Makers of handbags, jewellery boxes, diaries and small trunks need a small decorative padlock, supplied with its own key. It hangs in plain view, so it must look like jewellery: polished, gold in colour, with a keyhole on the front and no fasteners that invite a screwdriver. It is an ornament and a closure more than a safeguard. Any key of the range may open any lock, and no security standard applies.

The owner opens it with the key, which must not have to be held while the shackle is moved. The shackle then goes through a hasp or ring and is pressed shut without the key. The lock is handled daily, mostly indoors, and meets damp hands and an occasional shower. It will be dropped, and children will force the key.

This is a cheap trim item, and cost matters more than anything except its looks.

| Need | Target or limit |
|---|---|
| Yearly volume | 100,000 locks, one key each |
| Body width | at most 30 mm |
| Height, locked | at most 50 mm |
| Thickness, key out | at most 9 mm |
| Mass with key | 15 to 25 g, so that it feels solid but does not drag on a flap |
| Existing hasps | holes of 3.5 mm |
| Room in the shut shackle | at least 12 mm wide, and 7 mm high above the body's highest point |
| Shackle opening | at least 60° |
| Pull on the locked shackle | 100 N without opening or lasting bend |
| Push to shut | at most 15 N |
| Key torque to open | at most 0.05 N m |
| Key forced at the end of its turn | 0.3 N m without damage |
| Drop onto any side | stays locked from 1 m |

**Design reasoning**

## What a bag lock has to stand

Three loads set the sizes: the 100 N pull, the 0.3 N m on a forced key, and the drop. The 3.5 mm hasp hole caps the shackle, and 9 mm of thickness caps everything stacked inside. The mass range rules out both a light plastic body and a solid one: a solid zinc body of this outline weighs about 25 g by itself (620 mm² × 6.2 mm × 6.6 g/cm³).

## Layout: hinged shackle, sprung bolt, key on a post

| Choice | Taken | Alternative, and why it loses |
|---|---|---|
| Shackle | Hinged in the left ear | Sliding: it must rise about 13 mm to lift its toe out of the ear and keep some 6 mm of guide, so its heel leg runs down through the place of the bolt's tail and the spring's seat |
| Catch | Sprung bolt | Bolt thrown by the key: it cannot lock without the key |
| Key guide | Hollow key on a 2.2 mm post | Solid key in a blind hole: the cover is only 1.4 mm thick |
| Body | Deep case, flat cover | Two equal halves: the seam runs round the middle of the edge, and the bolt's guides are split between two castings |
| Cover joint | Cast studs, upset | Four screws: 400,000 more parts a year, and they invite a screwdriver |

The body is a 26 mm round with two ears. A 3.4 mm cavity takes the 3 mm shackle with 0.2 mm in front and behind. With 1.4 mm of cover and 1.4 mm of front wall the body is 6.2 mm thick. A boss round the keyhole brings this to 7.4 mm and makes the keyhole 2.6 mm deep, which helps to guide the key.

## The pull, from crown to catch

The bolt holds the toe 6.2 mm right of centre, and the pivot is 8 mm left of it. The toe therefore takes 100 × 8 / 14.2 = 56 N and the heel 44 N. The crown bends with 44 × 8 = 350 N mm. On a 3 mm round (2.65 mm³) that is 132 MPa, against a yield near 250 MPa for zinc alloy ZP5. A 2.4 mm shackle would reach about 257 MPa, so 3 mm stays.

The notch leaves 1.6 mm of the toe. There 56 N on a 1.6 mm lever, plus the direct pull, gives about 110 MPa. The holding faces are square to the pull, so it does not wedge the bolt back. A rib 0.3 mm behind the toe keeps the bow from spreading off the bolt.

The toe is curved about the pivot, so it enters the ear through a close opening. The heel is a broad eye, 5 mm across and 3.2 mm thick. With 0.2 mm of end play it lets the toe wander about 0.7 mm, and the toe's rounded tip steers that into the opening.

## One bolt for snapping shut and for the key

The bolt must go back 1.1 mm to free the toe. Its bevelled nose lets the closing toe push it aside. A tail runs through the spring and keeps it straight, and a leg reaches down to the key.

The key's plain bit enters pointing down and turns anticlockwise. It then meets a 55° ramp on the leg, 1.75 mm from the key's axis. With a reach of 3.5 mm it draws the bolt (3.5 − 1.75) / sin 55° = 2.1 mm, almost twice what is needed.

At 240° the bit meets a lug on the cover, 5° past dead centre. Its end is round about the barrel, so the spring cannot turn it back. The key holds the bolt while the hand moves the shackle, and no opening spring is needed. The lug's other end stops the returning bit in line with the slot.

A forced key presses the lug with 0.3 N m / 2.575 mm = 117 N. The bit's root sees about 157 MPa (117 N × 1.07 mm / 0.80 mm³), against a yield near 200 MPa for ZP3. The post and the keyhole's throat share the side load. Alone, the 1.4 mm post would break: 117 N × 1 mm / 0.27 mm³ = 430 MPa.

The spring has seven active coils of 0.35 mm wire, 3 mm across, set from 9 to 7 mm. At about 1.0 N/mm it presses with 2.0 N. With the bolt drawn it stays more than 1 mm clear of solid.

## Pieces, materials and processes

At 100,000 a year every piece can have its own tool.

| Piece | Material | Process | What it asks of the shape |
|---|---|---|---|
| Case | Zinc ZP3, gold plated | Die cast | Even walls, draft, shackle openings open to the back so that no slide is needed |
| Cover | Zinc ZP3, gold plated | Die cast | Post, lug and rails drafted; countersinks cored from behind |
| Shackle | Zinc ZP5, gold plated | Die cast | Parted on its middle plane; eye and notch lie along the die's pull |
| Key | Zinc ZP3, gold plated | Die cast, slide for the bore | Parted on the bow's plane; short, tapered bore |
| Rivet | Brass C260, gold plated | Cold headed, knurled | Small head, hollow tail |
| Bolt | Glass-filled nylon | Moulded | Flat and 1 mm thick, so it needs no draft; bevel and ramp in the outline |
| Spring | Stainless 301 wire | Coiled | Closed ends |

There are no catalogue parts; the spring is coiled to drawing. Sliding fits have 0.2 to 0.35 mm of play for casting scatter and plating.

The left ear's dome is the rivet's head. The right one is cast on, because the toe passes behind it.

## The rivet from the front, the rest from the back

1. Press the rivet into the case from the front, then lay the case face down.
2. Slip the spring over the bolt's tail, compress it, and lay both in with a trace of grease.
3. Drop the shackle's eye over the rivet.
4. Lay on the cover and try the key.
5. Upset the four studs into their countersinks and spin the rivet's hollow tip over. The rivet's shoulder bears on the cover, so setting cannot clamp the shackle.
6. Seal each tip with lacquer, because the plating may craze there. Try the lock again.

## Check against the brief

| Target | Verdict |
|---|---|
| 100,000 a year | Met: every process suits it |
| Width, height, thickness: at most 30, 50 and 9 mm | Met: 26, 41.2 and 7.4 mm |
| Mass 15 to 25 g | Met: about 20 g |
| 3.5 mm hasp hole | Met: 3 mm shackle |
| Room in the shackle: 12 mm wide, 7 mm high | Met: 13.8 mm wide, 8.5 mm above the ears |
| Opening 60° | Met: 90° |
| Pull 100 N | To be tested: the shackle holds by calculation for a pull at the crown, with 132 MPa at the worst place, but the bolt's nylon nose is unproven |
| Push to shut 15 N | To be tested: estimated 6 N greased, 11 N dry; very high friction would exceed the limit |
| Key torque 0.05 N m | To be tested: estimated 0.013 N m greased |
| Forced key 0.3 N m | To be tested: the bit holds by calculation, but the split between post and throat is uncertain. It must be worked out before release; if the post takes nearly half of the 117 N mm of bending, it must be thicker or the throat closer |
| Drop from 1 m | To be tested: 1.4 m by calculation on the hinge side, with a rebound at half the landing speed |
| Damp hands, showers, daily handling | Not shown: the plating's layers and thickness have yet to be set, then tried for wear and corrosion |
| Looks | Gold, with no screws; the polish before plating is still to be specified |
| Low cost | Not costed: tools, castings, plating and assembly have to be priced |

The drop sets the bolt's material. Clearing the notch takes 2.0 × 1.1 + ½ × 1.0 × 1.1² = 2.8 mJ. A steel bolt with its share of the spring would weigh 0.40 g and have that energy after 0.7 m, if the lock lands squarely on its hinge side. A spring 40% stronger would cover 1 m, but would bring the dry push to shut to about 15 N. The bolt is light instead: moulded in glass-filled nylon, 1 mm thick, it weighs about 0.09 g with its share of the spring, and 2.8 mJ / (0.09 g × 9.81 m/s²) = 3.2 m. A rebound at half the landing speed divides both heights by 1.5², which leaves the nylon bolt 1.4 m; the first locks must prove the 1 m drop on the hinge side, and the 100 N pull, which puts 56 N on about 1 mm² of the softer nose. There is no deadlock, which suits an ornament.

The studs are the other risk. They are pressed from 1.64 to 1.2 mm long, and their heads overlap the holes by only 0.275 mm a side. The first castings need a setting trial.

design.py (build123d, millimetres) builds the pieces and their assembly, and ends with product, the parts list, where each made piece names the folder of its shop programs. Its other words: bodies: what moves as one, the first standing still; joins: how the copies of a body hold; joints: a tree, each at 0 in the pose drawn; after: joints that move first; holds_by: the pair that keeps a setting, or hand, or load; loose: taken away before the rest moves; stops: copies that meet at the end of a range; springs: their two ends; order: each copy with the way it comes from, and how far; show: about six seconds of the product at work; set: formed after fitting; beside: lies by the product; yearly: how many are made in a year; spec: the ratings, loads, sizes and flows of such a product; turn: leaves its place by turning.

FILE: design.py
from math import cos, pi, radians, sin, sqrt, tan

from build123d import *


# Body: it lies on its back, with the middle of the panel on the z axis
BODY_R = 13
EAR_X, EAR_Y, EAR_R, FLANK_R, CROTCH_R = 7.8, 12.8, 3.9, 50, 0.3
BODY_T, PLATE_T, WALL = 6.2, 1.4, 1.2  # body; cover and front wall; side wall and ribs
OUT_DRAFT, IN_DRAFT, PIN_DRAFT, CORNER_R, FLOOR_R = 1.5, 2, 1, 0.4, 0.25
EDGE_R, SMALL_R = 0.4, 0.2
SEAM_Z, MID_Z, CEILING_Z = PLATE_T, BODY_T / 2, BODY_T - PLATE_T
COVER_RIM_Z = SEAM_Z - 0.2
BEAD_OUT_R, BEAD_IN_R, BEAD_H = 12.4, 11.3, 0.5
PANEL_R, STEP_R, PANEL_Z = 10.8, 10.9, BODY_T - 0.2
BOSS_R, BOSS_Z, BOSS_DRAFT, KEY_Y = 6, PANEL_Z + 1.4, 5, -3.7
KEYHOLE_D, SLOT_W, SLOT_L, WAIST_R = 3.6, 2.5, 4.3, 0.8
KEYHOLE_DRAFT = 3  # its throat guides the barrel as closely as the post does, and shares the load
DOME_X, DOME_D, DOME_H = 8, 2.6, 0.8
RECESS_D, RECESS_MOUTH_D, RECESS_Z = 3, 3.5, BODY_T - 0.3
POST_D, POST_H, POST_TIP = 1.4, 2.2, 0.3
PAD_R, PAD_Z = 5, SEAM_Z + 0.5  # stops the key with its bit level with the bolt
PIVOT = (-DOME_X, EAR_Y)
GAP, PLAY = 0.2, 0.35  # room for the scatter of one process, and of two together

# Shackle
SHACKLE_D, SHACKLE_R, SHACKLE_Y = 3, 8.4, 18.3
EYE_R, EYE_T, SWING = 2.5, CEILING_Z - SEAM_Z - GAP, 90  # the eye's broad faces keep the toe in line
TOE_R, TOE_ANGLE, TOE_TIP_R = DOME_X + SHACKLE_R, 33, 1.4  # the toe curves about the pivot

# Key
KEY_L, BARREL_D, BARREL_L, KEY_EDGE_R = 24, 3, 11.2, 0.3
NECK_D, NECK_BEAD_H, NECK_PITCH, NECK_BEADS, NECK_END_D, NECK_END_Y = 2.55, 0.15, 0.95, 3, 3.3, -15.2
BOW_W, BOW_L, BOW_HOLE_W, BOW_HOLE_L = 11, 9.2, 5.7, 4
BIT_R, BIT_L = 3.5, 2
KEY_T, BORE_D, BORE_L = 1.6, POST_D + 0.3, 3
KEY_AT = (23.2, 12, BARREL_D / 2)
KEY_SWING_AT = (0, KEY_Y + KEY_AT[0], KEY_AT[2])
KEY_LIFT, KEY_SWING, KEY_HOME = 12, 120, PAD_Z - (KEY_SWING_AT[1] - KEY_AT[1] + KEY_AT[2])

# Bolt: a bar with a bevelled nose, a tail that runs through the spring, and a leg with a ramp above the key's barrel.
# The key turns anticlockwise, so the bit moves the bolt's way and its friction on the ramp helps
BOLT_T, BOLT_R = 1, 0.5
BAR_Y0, BAR_Y1 = 7, 9
NOSE_X, NOSE_R, BEVEL_ANGLE = 7, 0.25, 15  # the nose's corner before it is rounded; the bevel's lean
BEVEL = (BAR_Y1 - BAR_Y0) * tan(radians(BEVEL_ANGLE))
LEG_X0, LEG_X1, KNEE_Y, FOOT_Y, FOOT_W = 0, 2.6, 3, -2.4, 1.4
RAMP_ANGLE, RAMP_R = 55, BARREL_D / 2 + 0.25  # its slope, and its distance from the post's axis
RAMP_Y = KEY_Y + RAMP_R / cos(radians(RAMP_ANGLE))  # where it crosses x = 0
STROKE = (BIT_R - RAMP_R) / sin(radians(RAMP_ANGLE))
TRAVEL = STROKE + 0.4  # to the back stop, which the key never reaches
TANG_W, TANG_L, TANG_ROOT_R = 1.8, 8.3, 0.15

# Key stop: a lug on the cover. Just past dead centre the bit meets one end of it and stays there, with the bolt held back;
# turned home, it meets the other end in line with the slot
KEY_OPEN = 180 + RAMP_ANGLE + 5
LUG_R0, LUG_R1, LUG_H = BARREL_D / 2 + PLAY, 3.3, 2.4
LUG_FACE = Vector(0, KEY_Y, MID_Z) + Vector(KEY_T / 2, -(LUG_R0 + LUG_R1) / 2).rotate(Axis.Z, KEY_OPEN)

# Spring
SPRING_D, SPRING_WIRE, SPRING_COILS, SPRING_FREE, SPRING_L = 3, 0.35, 7, 9, 7
SPRING_X, SPRING_Y = LEG_X0 - SPRING_L, 4.8

# Ribs and rails
GUIDE_X, GUIDE_T = -1.5, 1  # the upper guide's free end and thickness
EAR_BLOCK_X, SEAT_R, SEAT_Y = 2, 13.6, 4.4  # where the block under the ear's stud and the toe's seat begin
RAILS = [(3.4, (BAR_Y0 + BAR_Y1) / 2, BAR_Y1 - BAR_Y0), (SPRING_X - WALL / 2, SPRING_Y, TANG_W)]  # x, y, width of the bolt there
FOOT_RAIL, FOOT_RAIL_L = (-1, 0.9), 3.6
RAIL_H = (CEILING_Z - SEAM_Z - BOLT_T - PLAY) / 2

# Rivet and studs
RIVET_D, RIVET_TAIL_D, PIVOT_HOLE_D, STUD_D = 1.9, 1.3, 2, 2
EYE_HOLE_D = RIVET_D + 0.3  # at its narrow end: the shackle swings freely as cast and plated
KNURL_D, KNURL_L, KNURL_LEAD = PIVOT_HOLE_D + 0.1, 1, 0.08  # over the knurl's crests, which bite into the cored hole
TAIL_Z, TAIL_PLAY, LIP, FLARE_H = 0.2, 0.15, 0.15, 0.6  # tips below the back face; play in the cover; the rivet's flare: overlap and depth
HOLLOW_RATIO, HOLLOW_L = 0.6, 1  # the hollow in the rivet's tip
STUD_HEAD_D, STUD_HOLE_D, SINK_H = 2.7, STUD_D + TAIL_PLAY, 0.9  # a stud's upset head; its hole in the cover, and the countersink's depth
STUD_R, STUD_ANGLES, STUD_BOSS_D, EAR_STUD = 10, (0, 230, 310), 2.8, (4.8, 10.3)
STUDS = [EAR_STUD, *((STUD_R * cos(radians(a)), STUD_R * sin(radians(a))) for a in STUD_ANGLES)]

FOOT_X = (FOOT_Y - RAMP_Y) / tan(radians(RAMP_ANGLE))
BOLT_CORNERS = [  # x, y, radius
    (NOSE_X, BAR_Y0, NOSE_R), (NOSE_X - BEVEL, BAR_Y1, BOLT_R), (LEG_X0, BAR_Y1, BOLT_R),
    (LEG_X0, SPRING_Y + TANG_W / 2, TANG_ROOT_R), (LEG_X0 - TANG_L, SPRING_Y + TANG_W / 2, BOLT_R),
    (LEG_X0 - TANG_L, SPRING_Y - TANG_W / 2, BOLT_R), (LEG_X0, SPRING_Y - TANG_W / 2, TANG_ROOT_R),
    (LEG_X0, KNEE_Y, BOLT_R), (FOOT_X - FOOT_W, FOOT_Y, BOLT_R), (FOOT_X, FOOT_Y, BOLT_R),
    (LEG_X1, RAMP_Y + LEG_X1 * tan(radians(RAMP_ANGLE)), BOLT_R), (LEG_X1, BAR_Y0, BOLT_R),
]
LOW = (Align.CENTER, Align.CENTER, Align.MIN)


def patch(x0, x1, y0, y1):
    return Pos((x0 + x1) / 2, (y0 + y1) / 2) * Face.make_rect(x1 - x0, y1 - y0)


def drafted(plan, start, end, angle, mode=Mode.ADD):
    """Extrudes a plan from one level to another; it narrows on the way by the draft angle."""
    for face in plan.faces():
        prism = Solid.extrude(Pos(Z=start) * face, (0, 0, end - start))
        sides = prism.faces().filter_by(Plane.XY, reverse=True)
        add(prism.draft(sides, Plane((0, 0, start), z_dir=(0, 0, end - start)), angle), mode=mode)


def rims(part, radius):
    return part.edges().filter_by(GeomType.CIRCLE).filter_by(lambda edge: abs(edge.radius - radius) < 1e-6)


def outline():
    """The round body with two ears, whose flanks blend into it."""
    ear = Vector(EAR_X, EAR_Y)
    to_body, to_ear, way = BODY_R + FLANK_R, EAR_R + FLANK_R, ear.normalized()
    along = (to_body**2 - to_ear**2 + ear.length**2) / (2 * ear.length)
    centre = way * along + way.rotate(Axis.Z, -90) * sqrt(to_body**2 - along**2)
    low, high = centre * BODY_R / to_body, ear + (centre - ear) * EAR_R / to_ear
    with BuildSketch() as plan:
        with BuildLine():
            RadiusArc(low, high, FLANK_R)
            Polyline(high, ear, (0, 0), low)
        make_face()
        with Locations(ear):
            Circle(EAR_R)
        mirror(about=Plane.YZ)
        Circle(BODY_R)
        fillet([v for v in plan.vertices() if abs(v.X) < EAR_X and v.Y > 0], CROTCH_R)
    return plan.sketch


def keyhole():
    with BuildSketch() as plan:
        with Locations((0, -SLOT_L / 2)):
            SlotOverall(SLOT_L, SLOT_W, rotation=90)
        Circle(KEYHOLE_D / 2)
        fillet([v for v in plan.vertices() if -KEYHOLE_D / 2 < v.Y < -GAP], WAIST_R)
    return Pos(Y=KEY_Y) * plan.sketch


def rails(extra):
    """Rails across the bolt's bar, tail and foot; the tail's rail completes the spring's seat."""
    with BuildSketch() as plan:
        for x, y, width in RAILS:
            with Locations((x, y)):
                RectangleRounded(WALL, width + extra, CORNER_R)
        with Locations(FOOT_RAIL):
            RectangleRounded(FOOT_RAIL_L, WALL, CORNER_R)
    return plan.sketch


def lug():
    """The key's stop: an arc round the barrel, between the bit's open and home places."""
    with BuildSketch() as plan:
        Circle(LUG_R1)
        Circle(LUG_R0, mode=Mode.SUBTRACT)
        add(Rot(Z=KEY_OPEN) * patch(KEY_T / 2, BIT_R, -BIT_R, BIT_R), mode=Mode.INTERSECT)
        add(patch(-BIT_R, -KEY_T / 2 - GAP, -BIT_R, BIT_R), mode=Mode.INTERSECT)
        fillet(plan.vertices(), SMALL_R)
    return Pos(Y=KEY_Y) * plan.sketch


def dome():
    """The head in each ear."""
    with BuildPart() as head:
        with BuildSketch(Plane.XZ):
            with BuildLine():
                Polyline((0, DOME_H), (0, 0), (DOME_D / 2, 0))
                TangentArc((0, DOME_H), (DOME_D / 2, 0), tangent=(1, 0))
            make_face()
        revolve(axis=Axis.Z)
    return head.part


def tail(d, staked=True):
    """The end of the rivet: a pin with a hollow tip, whose rim alone is spun out into the cover's countersink."""
    length = SEAM_Z - TAIL_Z
    with BuildPart() as pin:
        with Locations((0, 0, TAIL_Z)):
            plain = Cone(d / 2 - length * tan(radians(OUT_DRAFT)), d / 2, length, align=LOW)
            if staked:
                Cone((d + TAIL_PLAY) / 2 + LIP, d / 2 - TAIL_PLAY / 2, FLARE_H, align=LOW)
            spread = 3 * (pin.part.volume - plain.volume) / (pi * HOLLOW_L)  # the hollow widens as the rim does
            Cone(sqrt((HOLLOW_RATIO * d / 2) ** 2 + spread), 0, HOLLOW_L, align=LOW, mode=Mode.SUBTRACT)
    return pin.part


def tail_hole(d):
    """The countersunk hole for the rivet's tail in the cover."""
    r = (d + TAIL_PLAY) / 2
    with BuildPart() as hole:
        Cone(r + SEAM_Z * tan(radians(PIN_DRAFT)), r, SEAM_Z, align=LOW)
        Cone(r + LIP + (LIP + TAIL_PLAY) * TAIL_Z / FLARE_H, r - TAIL_PLAY, TAIL_Z + FLARE_H, align=LOW)
    return hole.part


def upset_stud():
    """A solid stud as set: pressed shorter, until it fills the cover's countersink."""
    with BuildPart() as stud:
        with BuildSketch(Plane.XZ):
            Polygon((0, TAIL_Z), (STUD_HEAD_D / 2, TAIL_Z), (STUD_HOLE_D / 2, SINK_H), (STUD_D / 2, SEAM_Z), (0, SEAM_Z), align=None)
        revolve(axis=Axis.Z)
    return stud.part


def cast_stud():
    """The stud as cast: a drafted pin of the same volume, which stands proud of the cover."""
    slope = tan(radians(OUT_DRAFT))
    tip_r = ((STUD_D / 2) ** 3 - 3 * slope * upset_stud().volume / pi) ** (1 / 3)
    length = (STUD_D / 2 - tip_r) / slope
    with BuildPart() as stud:
        with Locations((0, 0, SEAM_Z - length)):
            Cone(tip_r, STUD_D / 2, length, align=LOW)
    return stud.part


def stud_hole():
    """The hole for a stud in the cover: a deep countersink that is the die for its head, and a lead-in."""
    r, lead_z = STUD_HOLE_D / 2, SEAM_Z - SMALL_R
    mouth_r = r + (STUD_HEAD_D / 2 - r) * SINK_H / (SINK_H - TAIL_Z)
    throat_r = r - (lead_z - SINK_H) * tan(radians(PIN_DRAFT))
    with BuildPart() as hole:
        with BuildSketch(Plane.XZ):
            Polygon((0, 0), (mouth_r, 0), (r, SINK_H), (throat_r, lead_z), (r + SMALL_R, SEAM_Z), (0, SEAM_Z), align=None)
        revolve(axis=Axis.Z)
    return hole.part


def eye_hole():
    """The hole in the shackle's heel, cored to size."""
    with BuildPart() as hole:
        with Locations(PIVOT):
            Cone(EYE_HOLE_D / 2, EYE_HOLE_D / 2 + EYE_T * tan(radians(PIN_DRAFT)), EYE_T)
    return hole.part


def room():
    """The hollow of the case, with the openings for the shackle."""
    lean = (MID_Z - SEAM_Z) * tan(radians(IN_DRAFT))  # the draft, at the level of the bolt
    far, top, channel = 1.5 * BODY_R, EAR_Y + EAR_R + WALL, SHACKLE_D / 2 + PLAY
    upper_y, lower_y, slot = BAR_Y1 + PLAY / 2 + lean, BAR_Y0 - PLAY / 2 - lean, (TANG_W + PLAY) / 2 + lean
    back_x, heel_y = LEG_X0 - TANG_L - TRAVEL - lean, EAR_Y - (SHACKLE_R + SHACKLE_D / 2 - DOME_X) - lean
    seat = Location(PIVOT, -TOE_ANGLE) * Pos(Y=-lean)
    with BuildSketch() as toe_way:
        with Locations(PIVOT):
            Circle(TOE_R + channel)
            Circle(TOE_R - channel, mode=Mode.SUBTRACT)
        add(seat * patch(0, far, 0, far), mode=Mode.INTERSECT)
        add(patch(SHACKLE_R, SHACKLE_R + channel, EAR_Y, top))
    with BuildSketch() as plan:
        add(outline())
        offset(amount=-WALL)
        add([
            patch(GUIDE_X, SHACKLE_R, upper_y, upper_y + GUIDE_T),  # upper guide
            patch(EAR_BLOCK_X, SHACKLE_R, upper_y, far),  # block under the ear's stud
            patch(-DOME_X, 0, EAR_Y, far),  # wall round the heel
            patch(LEG_X1 + lean, NOSE_X, SEAT_Y, lower_y),  # front stop, and lower guide right up to the toe
            patch(NOSE_X, far, lower_y - WALL, lower_y),  # rib behind the toe: the bow cannot spread off the bolt
            patch(-far, SPRING_X - lean, SPRING_Y - slot - WALL, SPRING_Y + slot + WALL),  # spring's seat
            seat * patch(SEAT_R, 2 * far, -WALL, 0),  # toe's seat
        ], mode=Mode.SUBTRACT)
        add(patch(back_x, 0, SPRING_Y - slot, SPRING_Y + slot))  # the tail's guide and back stop
        with Locations([Rot(Z=angle) * Pos(BODY_R, 0) for angle in STUD_ANGLES]):
            SlotCenterToCenter(2 * (BODY_R - STUD_R), STUD_BOSS_D, mode=Mode.SUBTRACT)
        with Locations(PIVOT):
            Circle(EYE_R + PLAY)
        add(patch(-BODY_R, channel - SHACKLE_R, heel_y, top))  # the open shackle stops on this slot's end
        add(toe_way.sketch)
        for amount in (-CORNER_R, 2 * CORNER_R, -CORNER_R):  # rounds every corner
            offset(amount=amount)
    with BuildPart() as hollow:
        drafted(plan.sketch, SEAM_Z, CEILING_Z, IN_DRAFT)
        fillet(hollow.edges().group_by(Axis.Z)[-1], FLOOR_R)
    return hollow.part


def make_case(staked=True):
    with BuildPart() as case:
        drafted(outline(), SEAM_Z, BODY_T, OUT_DRAFT)
        fillet(case.edges().group_by(Axis.Z)[-1], EDGE_R)
        with Locations((0, 0, PANEL_Z)):  # sunk panel, a step inside the bead
            Cone(PANEL_R, STEP_R, BODY_T - PANEL_Z, align=LOW, mode=Mode.SUBTRACT)
        with BuildSketch(Plane.XZ):  # bead
            with BuildLine():
                SagittaArc((BEAD_IN_R, BODY_T), (BEAD_OUT_R, BODY_T), BEAD_H)
                Line((BEAD_IN_R, BODY_T), (BEAD_OUT_R, BODY_T))
            make_face()
        revolve(axis=Axis.Z)
        with Locations((0, KEY_Y, PANEL_Z)):  # boss
            Cone(BOSS_R, BOSS_R - (BOSS_Z - PANEL_Z) * tan(radians(BOSS_DRAFT)), BOSS_Z - PANEL_Z, align=LOW)
        fillet(rims(case, BOSS_R), SMALL_R)
        add(room(), mode=Mode.SUBTRACT)
        drafted(keyhole(), BOSS_Z, CEILING_Z, KEYHOLE_DRAFT, Mode.SUBTRACT)
        fillet(case.edges().group_by(Axis.Z)[-1], EDGE_R)
        with Locations((-DOME_X, EAR_Y, RECESS_Z), (DOME_X, EAR_Y, RECESS_Z)):
            Cone(RECESS_D / 2, RECESS_MOUTH_D / 2, BODY_T - RECESS_Z, align=LOW, mode=Mode.SUBTRACT)
        fillet(rims(case, RECESS_MOUTH_D / 2), SMALL_R)
        with Locations((DOME_X, EAR_Y, RECESS_Z)):  # the right head is cast on: the toe passes behind it
            add(dome())
        drafted(Pos(PIVOT) * Face(Wire.make_circle(PIVOT_HOLE_D / 2)), CEILING_Z, RECESS_Z, -PIN_DRAFT, Mode.SUBTRACT)
        drafted(rails(WALL), CEILING_Z, CEILING_Z - RAIL_H, IN_DRAFT)
        with Locations(STUDS):
            add(upset_stud() if staked else cast_stud())
    return case.part


def make_cover():
    with BuildPart() as cover:
        drafted(outline(), COVER_RIM_Z, 0, OUT_DRAFT)
        fillet(cover.edges().group_by(Axis.Z)[0], EDGE_R)
        drafted(outline(), COVER_RIM_Z, SEAM_Z, 45)  # bevel at the seam
        drafted(Pos(Y=KEY_Y) * Face(Wire.make_circle(PAD_R)), SEAM_Z, PAD_Z, 45)
        with Locations((0, KEY_Y, PAD_Z)):  # key post
            Cone(POST_D / 2, POST_D / 2 - POST_H * tan(radians(OUT_DRAFT)), POST_H, align=LOW)
        chamfer(cover.edges().group_by(Axis.Z)[-1], POST_TIP)
        fillet(rims(cover, POST_D / 2), SMALL_R)
        drafted(lug(), PAD_Z, PAD_Z + LUG_H, IN_DRAFT)
        drafted(rails(-GAP), SEAM_Z, SEAM_Z + RAIL_H, IN_DRAFT)
        with Locations(STUDS):
            add(stud_hole(), mode=Mode.SUBTRACT)
        with Locations(PIVOT):
            add(tail_hole(RIVET_TAIL_D), mode=Mode.SUBTRACT)
    return cover.part


def make_shackle():
    toe = Vector(PIVOT) + Vector(TOE_R, 0).rotate(Axis.Z, -TOE_ANGLE)
    catch_y, back_x, top_y = BAR_Y0 - PLAY, NOSE_X + PLAY, BAR_Y1 + WALL
    top_x = back_x - (top_y - catch_y) * tan(radians(BEVEL_ANGLE))
    with BuildPart() as shackle:
        with BuildLine():
            Line((-SHACKLE_R, EAR_Y), (-SHACKLE_R, SHACKLE_Y))
            RadiusArc((-SHACKLE_R, SHACKLE_Y), (SHACKLE_R, SHACKLE_Y), SHACKLE_R)
            Line((SHACKLE_R, SHACKLE_Y), (SHACKLE_R, EAR_Y))
            RadiusArc((SHACKLE_R, EAR_Y), toe, TOE_R)
        with BuildSketch(Plane((-SHACKLE_R, EAR_Y, 0), x_dir=(1, 0, 0), z_dir=(0, 1, 0))):
            Circle(SHACKLE_D / 2)
        sweep()
        fillet(shackle.edges().sort_by(Axis.Y)[0], TOE_TIP_R)  # finds the ear's opening and rides down the bolt's bevel
        with Locations(PIVOT):  # heel
            Cone(EYE_R, EYE_R - EYE_T / 2 * tan(radians(IN_DRAFT)), EYE_T / 2, align=LOW)
            Cone(EYE_R, EYE_R - EYE_T / 2 * tan(radians(IN_DRAFT)), EYE_T / 2, align=LOW, rotation=(180, 0, 0))
        add(eye_hole(), mode=Mode.SUBTRACT)
        with BuildSketch() as notch:  # its lower face is square to the pull
            Polygon((LEG_X1, catch_y), (back_x, catch_y), (top_x, top_y), align=None)
            fillet(notch.vertices().sort_by(Axis.X)[-1], CORNER_R)
        for side in (1, -1):
            drafted(notch.sketch, 0, side * SHACKLE_D, -IN_DRAFT, Mode.SUBTRACT)
    return shackle.part


def make_bolt():
    with BuildPart() as bolt:
        with BuildSketch() as plan:
            Polygon([(x, y) for x, y, _ in BOLT_CORNERS], align=None)
            for x, y, radius in BOLT_CORNERS:
                fillet(plan.vertices().sort_by_distance((x, y, 0))[0], radius)
        extrude(amount=BOLT_T)
    return bolt.part


def make_spring():
    with BuildPart() as spring:
        Cylinder(SPRING_D / 2, SPRING_L, align=LOW)
        Hole(SPRING_D / 2 - SPRING_WIRE)
    return spring.part


def make_rivet(staked=True):
    with BuildPart() as rivet:
        with Locations((0, 0, SEAM_Z)):  # its shoulder bears on the cover and leaves the heel free
            Cylinder(RIVET_D / 2, RECESS_Z - SEAM_Z, align=LOW)
        with Locations((0, 0, RECESS_Z - KNURL_L)):  # a knurled collar seats it in the case
            Cylinder(KNURL_D / 2, KNURL_L, align=LOW)
        chamfer(rims(rivet, KNURL_D / 2).sort_by(Axis.Z)[0], KNURL_LEAD)
        with Locations((0, 0, RECESS_Z)):
            add(dome())
        add(tail(RIVET_TAIL_D, staked))
    return rivet.part

def make_key():
    grooves = [(NECK_D / 2, -BARREL_L - i * NECK_PITCH) for i in range(NECK_BEADS + 1)]
    shoulder = (BARREL_D / 2, KEY_EDGE_R - BARREL_L)
    with BuildPart() as key:
        with BuildSketch(Plane.XZ):  # bit; its end is round about the barrel, so the bolt rests on it without turning the key
            Rectangle(BIT_R, KEY_T, align=(Align.MIN, Align.CENTER))
            Circle(BIT_R, mode=Mode.INTERSECT)
        extrude(amount=BIT_L)
        fillet(key.edges(), KEY_EDGE_R)
        with BuildSketch():  # bow
            with Locations((0, BOW_L / 2 - KEY_L)):
                Ellipse(BOW_W / 2, BOW_L / 2)
                Ellipse(BOW_HOLE_W / 2, BOW_HOLE_L / 2, mode=Mode.SUBTRACT)
        extrude(amount=KEY_T / 2, both=True)
        fillet(key.edges(Select.LAST).filter_by(Plane.XY), KEY_EDGE_R)
        with BuildSketch() as stem:  # barrel and beaded neck
            with BuildLine():
                Polyline(grooves[-1], (NECK_END_D / 2, NECK_END_Y), (0, NECK_END_Y), (0, 0), (BARREL_D / 2, 0), shoulder)
                TangentArc(shoulder, grooves[0], tangent=(0, -1))
                for upper, lower in zip(grooves, grooves[1:]):
                    SagittaArc(upper, lower, NECK_BEAD_H)
            make_face()
            fillet(stem.vertices().group_by(Axis.Y)[-1].sort_by(Axis.X)[-1], SMALL_R)
            fillet(stem.vertices().group_by(Axis.Y)[0].sort_by(Axis.X)[-1], EDGE_R)
        revolve(axis=Axis.Y)
        fillet(key.edges(Select.NEW).filter_by_position(Axis.Y, -BIT_L - GAP, -SMALL_R), KEY_EDGE_R)  # blends the bit into the barrel
        with Locations(Plane.XZ):  # bore for the post
            Cone(BORE_D / 2, BORE_D / 2 - BORE_L * tan(radians(OUT_DRAFT)), BORE_L, align=LOW, mode=Mode.SUBTRACT)
        chamfer(rims(key, BORE_D / 2), SMALL_R)
    return key.part

if __name__ == "__main__":
    assembly = Compound(children=[
        Location() * make_case(),  # Case-1
        Location() * make_cover(),  # Cover-1
        Location((0, 0, MID_Z)) * make_shackle(),  # Shackle-1
        Location(PIVOT) * make_rivet(),  # Rivet-1
        Location((0, 0, MID_Z - BOLT_T / 2)) * make_bolt(),  # Bolt-1
        Location((SPRING_X, SPRING_Y, MID_Z), (0, 90, 0)) * make_spring(),  # Spring-1
        Location(KEY_AT) * make_key(),  # Key-1
    ])

product = {
    "name": "Decorative padlock with barrel key",
    "yearly": 100000,
    "pieces": {
        # The shop has one zinc: case, cover and key are ZP3, which stakes well, and the shackle is the stronger ZP5
        "Case": {"folder": "case", "material": "zinc", "finish": "gold", "set": True},
        "Cover": {"folder": "cover", "material": "zinc", "finish": "gold"},
        "Shackle": {"folder": "shackle", "material": "zinc", "finish": "gold"},
        "Rivet": {"folder": "rivet", "material": "brass C260", "finish": "gold", "set": True},
        "Bolt": {"folder": "bolt", "material": "glass-filled nylon", "finish": "black plastic"},  # light, so that a drop does not throw it back
        "Spring": {"folder": "spring", "material": "stainless spring steel 301", "finish": "stainless steel"},
        "Key": {"folder": "key", "material": "zinc", "finish": "gold"},
    },
    "bodies": {"case": ["Case-1", "Cover-1", "Rivet-1"], "shackle": ["Shackle-1"], "bolt": ["Bolt-1"], "key": ["Key-1"]},
    "joins": [["Rivet-1", "Case-1", "press"], ["Case-1", "Cover-1", "stake"], ["Rivet-1", "Cover-1", "stake"]],
    "joints": [
        {"name": "key", "type": "turn-slide", "on": "case", "moves": "key", "at": KEY_SWING_AT, "axis": [0, 0, 1], "about": [-1, 1, -1],
         "range": {"slide": [KEY_HOME, KEY_LIFT], "turn": [0, KEY_SWING]}, "after": {"key.slide": KEY_LIFT}, "loose": True},
        {"name": "bolt", "type": "slide", "on": "case", "moves": "bolt", "at": [0, (BAR_Y0 + BAR_Y1) / 2, MID_Z], "axis": [-1, 0, 0], "range": [0, TRAVEL]},
        {"name": "shackle", "type": "hinge", "on": "case", "moves": "shackle", "at": [*PIVOT, MID_Z], "axis": [0, 0, 1], "range": [0, SWING],
         "after": {"bolt": STROKE}, "holds_by": ["Bolt-1", "Shackle-1"]},  # opening needs the bolt back; shutting pushes it aside
    ],
    "stops": [
        {"joint": "bolt", "at": 0, "between": ["Bolt-1", "Case-1"]},
        {"joint": "bolt", "at": TRAVEL, "between": ["Bolt-1", "Case-1"]},
        {"joint": "shackle", "at": 0, "between": ["Shackle-1", "Case-1"]},
        {"joint": "shackle", "at": SWING, "between": ["Shackle-1", "Case-1"]},
    ],
    "springs": [{"copy": "Spring-1", "from": ["case", [SPRING_X, SPRING_Y, MID_Z]], "to": ["bolt", [LEG_X0, SPRING_Y, MID_Z]]}],
    "order": [
        {"put": ["Case-1"]},
        {"put": ["Rivet-1"], "from": [0, 0, 1], "travel": 10},  # pressed in; then the case lies face down and is filled from the back
        {"group": "latch", "steps": [{"put": ["Bolt-1"]}, {"put": ["Spring-1"], "from": [-1, 0, 0], "travel": 10}]},
        {"put": ["@latch"], "from": [0, 0, -1], "travel": 10},  # greased, with the spring held compressed
        {"put": ["Shackle-1"], "from": [0, 0, -1], "travel": 10},
        {"put": ["Cover-1"], "from": [0, 0, -1], "travel": 10},  # the studs are upset, the rivet is spun over, and each tip is sealed with lacquer
        {"put": ["Key-1"], "from": [0, 0, 1], "travel": 10},
    ],
    "show": [
        {"move": {"key.slide": KEY_LIFT}, "seconds": 0.4},
        {"move": {"key.turn": KEY_SWING}, "seconds": 0.7},
        {"move": {"key.slide": KEY_HOME}, "seconds": 0.7},
        {"move": {"bolt": STROKE}, "seconds": 0.5},
        {"move": {"shackle": SWING}, "seconds": 1.2},
        {"move": {"bolt": 0}, "seconds": 0.3},
        {"move": {"key.slide": KEY_LIFT}, "seconds": 0.4},
        {"move": {"key.turn": 0}, "seconds": 0.5},
        {"move": {"key.slide": 0, "shackle": 16}, "seconds": 0.9},
        {"move": {"shackle": 9, "bolt": 1.15}, "seconds": 0.2},  # the toe pushes the bevel aside
        {"move": {"shackle": 0}, "seconds": 0.2},
        {"move": {"bolt": 0}, "seconds": 0.1},  # and the bolt snaps into the notch
    ],
    "beside": ["Key-1"],
    "spec": {"grams": 20, "loads": [
        {"on": "Shackle-1", "newtons": 100, "way": [0, 1, 0], "at": [0, SHACKLE_Y + SHACKLE_R, MID_Z]},  # rated pull
        {"on": "Shackle-1", "newtons": 100, "way": [0, -1, 0], "at": [0, SHACKLE_Y + SHACKLE_R, MID_Z]},  # a hand presses it home
        {"on": "Cover-1", "newtons": 120, "way": Vector(1, 0).rotate(Axis.Z, KEY_OPEN), "at": LUG_FACE},  # 0.3 N m on the key, at its stop
    ]},
}
